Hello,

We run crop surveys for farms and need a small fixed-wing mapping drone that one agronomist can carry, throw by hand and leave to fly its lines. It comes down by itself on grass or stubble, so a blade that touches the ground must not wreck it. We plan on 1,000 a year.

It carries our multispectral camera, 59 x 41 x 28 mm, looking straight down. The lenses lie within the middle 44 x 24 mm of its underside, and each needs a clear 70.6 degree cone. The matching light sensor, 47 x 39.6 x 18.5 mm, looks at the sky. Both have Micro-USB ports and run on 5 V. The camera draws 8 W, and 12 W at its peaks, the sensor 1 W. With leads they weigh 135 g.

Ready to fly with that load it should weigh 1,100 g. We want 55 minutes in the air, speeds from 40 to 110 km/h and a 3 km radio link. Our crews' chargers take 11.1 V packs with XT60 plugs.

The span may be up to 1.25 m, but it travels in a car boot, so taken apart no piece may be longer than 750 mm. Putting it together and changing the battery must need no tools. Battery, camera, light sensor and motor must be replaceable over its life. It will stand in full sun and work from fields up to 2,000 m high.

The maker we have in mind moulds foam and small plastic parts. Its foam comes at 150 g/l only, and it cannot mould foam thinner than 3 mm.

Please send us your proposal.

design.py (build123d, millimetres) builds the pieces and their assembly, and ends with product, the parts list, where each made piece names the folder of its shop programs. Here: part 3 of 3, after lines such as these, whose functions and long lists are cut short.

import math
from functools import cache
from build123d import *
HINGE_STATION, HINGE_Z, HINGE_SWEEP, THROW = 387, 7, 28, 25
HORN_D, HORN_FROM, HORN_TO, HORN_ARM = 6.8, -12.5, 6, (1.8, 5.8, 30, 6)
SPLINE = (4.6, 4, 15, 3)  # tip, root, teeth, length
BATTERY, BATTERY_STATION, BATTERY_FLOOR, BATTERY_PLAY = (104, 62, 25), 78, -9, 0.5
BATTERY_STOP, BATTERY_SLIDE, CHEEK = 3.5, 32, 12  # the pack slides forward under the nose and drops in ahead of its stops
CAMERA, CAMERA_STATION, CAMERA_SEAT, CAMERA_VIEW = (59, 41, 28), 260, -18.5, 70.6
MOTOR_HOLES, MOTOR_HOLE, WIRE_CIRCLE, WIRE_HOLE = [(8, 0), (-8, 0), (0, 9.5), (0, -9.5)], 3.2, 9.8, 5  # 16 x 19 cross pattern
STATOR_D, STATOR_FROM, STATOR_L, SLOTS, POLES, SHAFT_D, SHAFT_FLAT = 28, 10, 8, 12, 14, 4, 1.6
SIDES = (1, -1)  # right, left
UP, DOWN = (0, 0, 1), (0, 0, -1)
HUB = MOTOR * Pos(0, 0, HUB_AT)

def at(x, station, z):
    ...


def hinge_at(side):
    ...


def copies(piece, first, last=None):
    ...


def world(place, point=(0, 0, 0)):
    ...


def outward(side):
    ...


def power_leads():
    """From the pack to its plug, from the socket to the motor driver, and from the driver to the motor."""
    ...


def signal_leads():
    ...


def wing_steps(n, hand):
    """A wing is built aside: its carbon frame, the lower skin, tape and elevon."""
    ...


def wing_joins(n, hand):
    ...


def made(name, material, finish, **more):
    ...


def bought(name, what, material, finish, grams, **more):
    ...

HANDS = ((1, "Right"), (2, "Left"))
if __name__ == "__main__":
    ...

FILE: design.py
    EPP, BLACK, RED, CARBON, GOLD = "#4a4543 plastic", "#3a3939 plastic", "#e01b2c plastic", "#1c1c1e plastic", "#d8a531 paint"
    OUTRUNNER = "brushless outrunner motor 2808, 12 slots, 14 poles, 1150 rpm/V, 11.1 V 240 W"
    SERVO, SUN_UNIT = "digital servo 23 x 12 x 28, 5 V, 0.35 N m, 15-tooth spline", "four-band sunshine sensor 5 V 1 W"
    NOSE_MAGNETS, DECK_MAGNETS, BATTERY_HATCH_MAGNETS, CAMERA_HATCH_MAGNETS = (copies("Hatch magnet", *span) for span in ((1, 3), (4, 7), (8, 10), (11, 14)))
    PILOT_SOCKETS = [*copies("Servo socket", 2), "Signal socket-1", "Payload socket-1", "Serial socket-1"]
    STATOR = ["Motor base-1", "Motor stator-1", *copies("Motor coil", SLOTS), *copies("Motor bearing", 2)]
    ROTOR = ["Motor shaft-1", "Motor cap-1", "Motor can-1", *copies("Motor magnet", POLES)]
    product = {
        "name": "Flying-wing crop-mapping drone",
        "yearly": 1000,
        "pieces": {
            **made("Hull", "foam", EPP), **made("Nose", "foam", EPP), **made("Deck", "foam", EPP), **made("Battery hatch", "foam", EPP), **made("Camera hatch", "foam", EPP),
            **made("Right wing", "foam", EPP), **made("Left wing", "foam", EPP), **made("Right elevon", "foam", EPP), **made("Left elevon", "foam", EPP),
            **made("Right panel", "foam", EPP), **made("Left panel", "foam", EPP),
            **made("Right fin rib", "PA6", RED), **made("Left fin rib", "PA6", RED), **made("Root rib", "PA6", BLACK),
            **made("Right fitting", "PA6-GF30", "#555150 plastic"), **made("Left fitting", "PA6-GF30", "#555150 plastic"),
            **made("Spar tee", "PA6-GF30", BLACK), **made("Horn", "acetal (POM)", "#222222 plastic"),
            **made("Right servo cradle", "PA6-GF30", BLACK), **made("Left servo cradle", "PA6-GF30", BLACK),
            **made("Motor mount", "PA6-GF30", BLACK), **made("Camera cradle", "ASA", BLACK), **made("Sensor cradle", "ASA", BLACK),
            **made("Pilot tray", "ASA", BLACK), **made("Driver tray", "ASA", BLACK), **made("Pitot probe", "PC", "translucent white plastic"),
            **made("Skid", "ABS", "#262626 plastic"), **made("Hinge strip", "PET", "#262626 plastic", flexible=True),
            **made("Propeller hub", "aluminium 6061-T6", "black anodised aluminium"), **made("Motor plate", "aluminium 6061-T6", "black anodised aluminium"),
            **made("Autopilot", "FR4", "green plastic"), **made("Motor driver", "FR4", "green plastic"),
            **bought("Cross tube", "roll-wrapped carbon tube 7 x 6, cut to length", "carbon fibre", CARBON, 4.8),
            **bought("Front strut", "carbon tube ground to 5.8 x 4, cut to 110", "carbon fibre", CARBON, 2.4),
            **bought("Rear strut", "carbon tube ground to 5.8 x 4, cut to 219", "carbon fibre", CARBON, 4.7),
            **bought("Spar", "carbon tube 6 x 5, cut to 345", "carbon fibre", CARBON, 4.6),
            **bought("Stiffener", "carbon strip 4 x 1, cut to 210", "carbon fibre", CARBON, 1.3),
            **bought("Nose tape", "edge guard tape 15 wide, for the nose", "PVC", "#262626 plastic", 1.7, flexible=True),
            **bought("Right tape", "edge guard tape 30 wide, for the right wing", "PVC", "#262626 plastic", 2.3, flexible=True),
            **bought("Left tape", "edge guard tape 30 wide, for the left wing", "PVC", "#262626 plastic", 2.3, flexible=True),
            "Hatch magnet": {"bought": "MAGNET 5x2"}, "Wing magnet": {"bought": "MAGNET 6x3"},
            "Tapping screw": {"bought": "TAPPING 2.2x6.5"}, "Horn screw": {"bought": "ISO7045 M2x8"},
            "Motor screw": {"bought": "ISO4762 M3x5"}, "Post screw": {"bought": "ISO4762 M3x10", "finish": "blackened steel"},
            **bought("Post sleeve", "plain spacer 4 x 3.1 x 3.5", "aluminium", "black anodised aluminium", 0.05),
            **bought("Servo case", SERVO, "PA6", "black plastic", 13),
            **bought("Servo output", SERVO, "brass", "brass", 1,
                     threads=[{"male": False, "d": 2, "pitch": 0.4, "from": [HORN_FROM + SPLINE[3], 0, 0], "to": [HORN_FROM + SPLINE[3] - 6.5, 0, 0]}]),
            **bought("Motor base", OUTRUNNER, "aluminium", GOLD, 11,
                     threads=[{"male": False, "d": 3, "pitch": 0.5, "from": [x, y, 0], "to": [x, y, 4.5]} for x, y in MOTOR_HOLES]),
            **bought("Motor stator", OUTRUNNER, "steel", "steel", 16.5), **bought("Motor coil", OUTRUNNER, "copper", "copper", 0.9),
            **bought("Motor bearing", OUTRUNNER, "steel", "steel", 1), **bought("Motor shaft", OUTRUNNER, "steel", "steel", 4.1),
            **bought("Motor cap", OUTRUNNER, "aluminium", GOLD, 4.8), **bought("Motor can", OUTRUNNER, "steel", "#e0203c paint", 10.3),
            **bought("Motor magnet", OUTRUNNER, "neodymium", "nickel", 0.7),
            **bought("Propeller", "pusher propeller 8.5 x 7 inch", "PA6-GF30", "#b4b0aa plastic", 9),
            **bought("Inner ring", "rubber propeller ring 20 x 2", "rubber", "#4a4a4a rubber", 0.3),
            **bought("Outer ring", "rubber propeller ring 22 x 2", "rubber", "#4a4a4a rubber", 0.3),
            **bought("Battery", "lithium polymer battery 3S 11.1 V 4900 mAh with protection board and thermistor", "lithium polymer", "#2b2f36 plastic", 330),
            **bought("Strap", "hook-and-loop strap 20 wide", "fabric", "black fabric", 3),
            **bought("Battery socket", "XT60E-M panel connector, male, 60 A", "PA6", "yellow plastic", 4),
            **bought("Battery plug", "XT60 connector, female, 60 A", "PA6", "yellow plastic", 3.5),
            **bought("Motor socket", "MR30 connector, female, 3 poles, 30 A peak", "PA6", "yellow plastic", 1.5),
            **bought("Motor plug", "MR30 connector, male, 3 poles, 30 A peak", "PA6", "yellow plastic", 1.5),
            **bought("Servo socket", "JST XH header, 3 pins, 3 A", "PA6", "white plastic", 0.4),
            **bought("Servo plug", "JST XH plug, 3 pins, 3 A", "PA6", "white plastic", 0.4),
            **bought("Signal socket", "JST XH header, 4 pins, 3 A", "PA6", "white plastic", 0.5),
            **bought("Signal plug", "JST XH plug, 4 pins, 3 A", "PA6", "white plastic", 0.5),
            **bought("Payload socket", "JST XH header, 5 pins, 3 A", "PA6", "white plastic", 0.6),
            **bought("Payload plug", "JST XH plug, 5 pins, 3 A", "PA6", "white plastic", 0.6),
            **bought("Serial socket", "JST XH header, 6 pins, 3 A", "PA6", "white plastic", 0.7),
            **bought("Serial plug", "JST XH plug, 6 pins, 3 A", "PA6", "white plastic", 0.7),
            **bought("USB plug", "right-angle Micro-USB plug with its lead", "PVC", "black plastic", 5),
            **bought("Camera", "multispectral camera, four bands and colour, 5 V 8 W", "PC", "#1e1e20 plastic", 72),
            **bought("Light sensor", SUN_UNIT, "PC", "#3a3837 plastic", 34.5), **bought("Sensor window", SUN_UNIT, "PC", "white plastic", 0.4),
            **bought("Sensor lamp", SUN_UNIT, "PC", "#d8d8d8 plastic", 0.01),
            **bought("Ground sensor", "optical ground sensor module 5 V 0.3 W", "PC", "black plastic", 8),
            **bought("Status lamp", "green LED 3 mm, without a rim, 20 mA", "epoxy", "clear", 0.1),
            **bought("Antenna", "2.4 GHz whip antenna with U.FL lead", "TPE", "#222222 plastic", 3),
        },
        "bodies": {"frame": [],
                   **{f"{hand.lower()} elevon": [f"{hand} elevon-1", f"{hand} fitting-1", f"Stiffener-{n}", f"Horn-{n}", f"Horn screw-{n}", f"Servo output-{n}"] for n, hand in HANDS},
                   "propeller": [*ROTOR, "Propeller hub-1", *copies("Post screw", 2), *copies("Post sleeve", 2), "Propeller-1", "Inner ring-1", "Outer ring-1"]},
        # The foam is primed and takes contact cement, carbon and magnets epoxy. The metric screws go in with thread locker; the others lock in their plastic
        "joins": [*([piece, "Hull-1", "glue"] for piece in ("Nose-1", "Deck-1", "Skid-1", "Nose tape-1", *copies("Cross tube", 2), "Motor mount-1", "Pilot tray-1", "Driver tray-1",
                                                           "Camera cradle-1", "Ground sensor-1")),
                  *([piece, "Nose-1", "glue"] for piece in ("Nose tape-1", *NOSE_MAGNETS)),
                  *([piece, "Deck-1", "glue"] for piece in (*copies("Cross tube", 2), "Motor mount-1", "Sensor cradle-1", "Antenna-1", "Pitot probe-1", *DECK_MAGNETS)),
                  *([piece, "Battery hatch-1", "glue"] for piece in BATTERY_HATCH_MAGNETS),
                  *([piece, "Camera hatch-1", "glue"] for piece in CAMERA_HATCH_MAGNETS),
                  *([a, b, "magnet"] for a, b in zip(NOSE_MAGNETS + DECK_MAGNETS, BATTERY_HATCH_MAGNETS + CAMERA_HATCH_MAGNETS)),
                  *(join for n, hand in HANDS for join in wing_joins(n, hand)),
                  *([piece, "Autopilot-1", "solder"] for piece in PILOT_SOCKETS), ["Signal socket-2", "Motor driver-1", "solder"],
                  # Plugs are held by the springs of their contacts and pull out by hand
                  *([f"{kind} plug-{n}", f"{kind} socket-{n}", "press"] for kind, count in (("Servo", 2), ("Signal", 2), ("Payload", 1), ("Serial", 1), ("Battery", 1), ("Motor", 1))
                    for n in range(1, count + 1)),
                  ["USB plug-1", "Camera-1", "press"], ["USB plug-2", "Camera-1", "press"], ["USB plug-3", "Light sensor-1", "press"],
                  ["Light sensor-1", "Sensor cradle-1", "snap"], ["Status lamp-1", "Pitot probe-1", "glue"],
                  ["Strap-1", "Battery-1", "tie"]],  # the strap passes under the tray's beams and closes on itself by hook and loop
        "joints": [*({"name": f"{hand.lower()} elevon", "type": "hinge", "on": "frame", "moves": f"{hand.lower()} elevon", "at": world(hinge_at(k)),
                      "axis": [-k * v for v in outward(k)], "range": [-THROW, THROW], "flexes": f"Hinge strip-{n}"} for k, (n, hand) in zip(SIDES, HANDS)),
                   {"name": "propeller", "type": "hinge", "on": "frame", "moves": "propeller", "at": world(HUB), "axis": [0, 1, 0]}],
        "drives": [*({"joint": f"{hand.lower()} elevon", "by": [f"Servo case-{n}", f"Servo output-{n}"], "rated": 0.12, "peak": 0.35, "speed": 500} for n, hand in HANDS),
                   {"joint": "propeller", "by": ["Motor stator-1", "Motor can-1"], "rated": 0.12, "peak": 0.2, "speed": 66000}],
        "tools": [{"on": "Camera cradle-1", "at": world(at(0, CAMERA_STATION, CAMERA_SEAT)), "payload_kg": 0.135}],
        "balances": True,
        # Rails, all from the battery through its XT60 plug, which is the only switch:
        #   11.1 V, 25 A peak: 14 AWG leads to the motor driver and its 40 A fuse. Its bridge feeds the motor by three 16 AWG wires and an MR30 plug, brakes it and reads its back voltage;
        #     by its shunt it holds the current to 25 A and counts the charge, and by its thermistor it throttles back from 85 C
        #   11.1 V, 2.5 A, behind a 4 A fuse that is fed ahead of the motor's: link lead from the motor driver to the autopilot, with throttle and telemetry.
        #     If the motor's fuse opens, the aircraft glides home; the driver stops the motor when the throttle is lost
        #   5 V, 3 A, autopilot's first regulator: both servos by their three-core leads, the ground sensor by its four-core lead in a six-pin plug, and the 3.3 V regulator
        #   5 V, 3 A, autopilot's second regulator: the camera by a USB lead in a five-pin plug, the fifth for its screen, and from the camera the light sensor by another
        #   3.3 V, 0.4 A: processor, log memory, inertial unit, compass, barometer, airspeed sensor (two tubes to the pitot probe), satellite receiver, modem (coax to the antenna), status lamp
        "cables": [*power_leads(), *signal_leads()],
        "order": [
            {"put": ["Hull-1"]},
            {"put": ["Ground sensor-1", "Camera cradle-1"], "from": UP, "travel": 90},
            # The battery's socket and the phase leads are soldered to the driver on the bench, and both trays go in before the cross tubes
            {"group": "autopilot", "steps": [
                {"put": ["Autopilot-1"]}, {"put": PILOT_SOCKETS, "from": UP, "travel": 20},
                {"put": ["Pilot tray-1"], "from": DOWN, "travel": 20}, {"put": ["Battery socket-1"], "from": UP, "travel": 30},
                {"put": copies("Tapping screw", 8, 13), "from": UP, "travel": 20}]},
            {"put": ["@autopilot"], "from": UP, "travel": 70},
            {"group": "driver", "steps": [
                {"put": ["Motor driver-1"]}, {"put": ["Signal socket-2"], "from": UP, "travel": 20},
                {"put": ["Driver tray-1"], "from": DOWN, "travel": 20}, {"put": copies("Tapping screw", 14, 17), "from": UP, "travel": 20}]},
            {"put": ["@driver"], "from": UP, "travel": 70},
            {"put": [*copies("Cross tube", 2), "Motor mount-1"], "from": UP, "travel": 70},
            *(step for k, (n, hand) in zip(SIDES, HANDS) for step in (
                {"group": f"{hand} servo", "steps": [
                    {"put": [f"{hand} servo cradle-1"]}, {"put": [f"Servo case-{n}", f"Servo output-{n}"], "from": UP, "travel": 30},
                    {"put": copies("Tapping screw", 2 * n - 1, 2 * n), "from": outward(k), "travel": 20}]},
                {"put": [f"@{hand} servo"], "from": UP, "travel": 50})),
            {"put": [*copies("Servo plug", 2), *copies("Signal plug", 2), "Payload plug-1", "Serial plug-1"], "from": UP, "travel": 30},
            {"put": ["Nose-1"], "from": UP, "travel": 70},
            {"put": NOSE_MAGNETS, "from": UP, "travel": 50},
            {"put": ["Skid-1"], "from": DOWN, "travel": 40},
            {"put": ["Nose tape-1"], "from": [0, 1, 0], "travel": 160},
            *(step for k, (n, hand) in zip(SIDES, HANDS) for step in (
                {"put": [f"{hand} fin rib-1"], "from": [k, 0, 0], "travel": 30},
                {"put": copies("Wing magnet", 2 * n - 1, 2 * n), "from": [k, 0, 0], "travel": 20},
                {"put": [f"Horn-{n}"], "from": outward(k), "travel": 30},
                {"put": [f"Horn screw-{n}"], "from": outward(k), "travel": 30})),
            {"group": "deck", "steps": [
                {"put": ["Deck-1"]}, {"put": ["Sensor cradle-1", "Antenna-1", *DECK_MAGNETS], "from": UP, "travel": 50},
                {"group": "probe", "steps": [{"put": ["Pitot probe-1"]}, {"put": ["Status lamp-1"], "from": DOWN, "travel": 25}]},
                {"put": ["@probe"], "from": UP, "travel": 50},
                {"put": ["Light sensor-1", "Sensor window-1", "Sensor lamp-1"], "from": UP, "travel": 50},
                {"put": ["USB plug-3"], "from": DOWN, "travel": 25}]},
            {"put": ["@deck"], "from": UP, "travel": 70},
            {"put": ["Motor socket-1"], "from": [0, -1, 0], "travel": 70}, {"put": ["Motor plug-1"], "from": [0, -1, 0], "travel": 70},
            {"group": "motor", "steps": [
                {"put": ["Motor plate-1"]}, {"put": [*STATOR, *ROTOR], "from": [0, -1, 0], "travel": 20}, {"put": copies("Motor screw", 4), "from": [0, 1, 0], "travel": 20}]},
            {"put": ["@motor"], "from": [0, -1, 0], "travel": 40},
            {"put": copies("Tapping screw", 5, 7), "from": [0, -1, 0], "travel": 50},
            {"group": "camera", "steps": [{"put": ["Camera-1"]}, {"put": copies("USB plug", 2), "from": [1, 0, 0], "travel": 15}]},
            {"put": ["@camera"], "from": UP, "travel": 80},
            {"put": ["Battery-1"], "path": [[0, 0, BATTERY_STOP + BATTERY_PLAY], [0, -BATTERY_SLIDE, 0], [0, 0, 70]]},
            {"put": ["Strap-1"], "in_place": "tied"},
            {"put": ["Battery plug-1"], "from": UP, "travel": 70},
            {"group": "battery hatch", "steps": [{"put": ["Battery hatch-1"]}, {"put": BATTERY_HATCH_MAGNETS, "from": DOWN, "travel": 15}]},
            {"put": ["@battery hatch"], "from": UP, "travel": 50},
            {"group": "camera hatch", "steps": [{"put": ["Camera hatch-1"]}, {"put": CAMERA_HATCH_MAGNETS, "from": DOWN, "travel": 25}]},
            {"put": ["@camera hatch"], "from": UP, "travel": 50},
            *(step for n, hand in HANDS for step in wing_steps(n, hand)),
            {"put": ["Propeller hub-1"], "from": [0, -1, 0], "travel": 30},
            *({"put": [f"Post {piece}-{n}"], "from": way, "travel": 20} for n, way in ((1, UP), (2, DOWN)) for piece in ("sleeve", "screw")),
            {"put": ["Propeller-1"], "from": [0, -1, 0], "travel": 30},
            {"put": ["Inner ring-1"], "in_place": "tied"}, {"put": ["Outer ring-1"], "in_place": "tied"},  # stretched over the posts by hand
        ],
        "show": [{"move": {"propeller": 720}, "seconds": 1, "steady": True},
                 *({"move": {"propeller": 720 * turn, "right elevon": right, "left elevon": left}, "seconds": 0.9, "steady": True}
                   for turn, (right, left) in enumerate(((THROW, THROW), (-THROW, -THROW), (THROW, -THROW), (-THROW, THROW), (0, 0)), 2)),
                 {"move": {"propeller": 3600}, "seconds": 1, "steady": True}],
        "spec": {"size": [1100, 665, None], "grams": 1100, "volts": 11.1, "watts": 59, "run_hours": 0.92},  # watts: the mean over a flight
    }
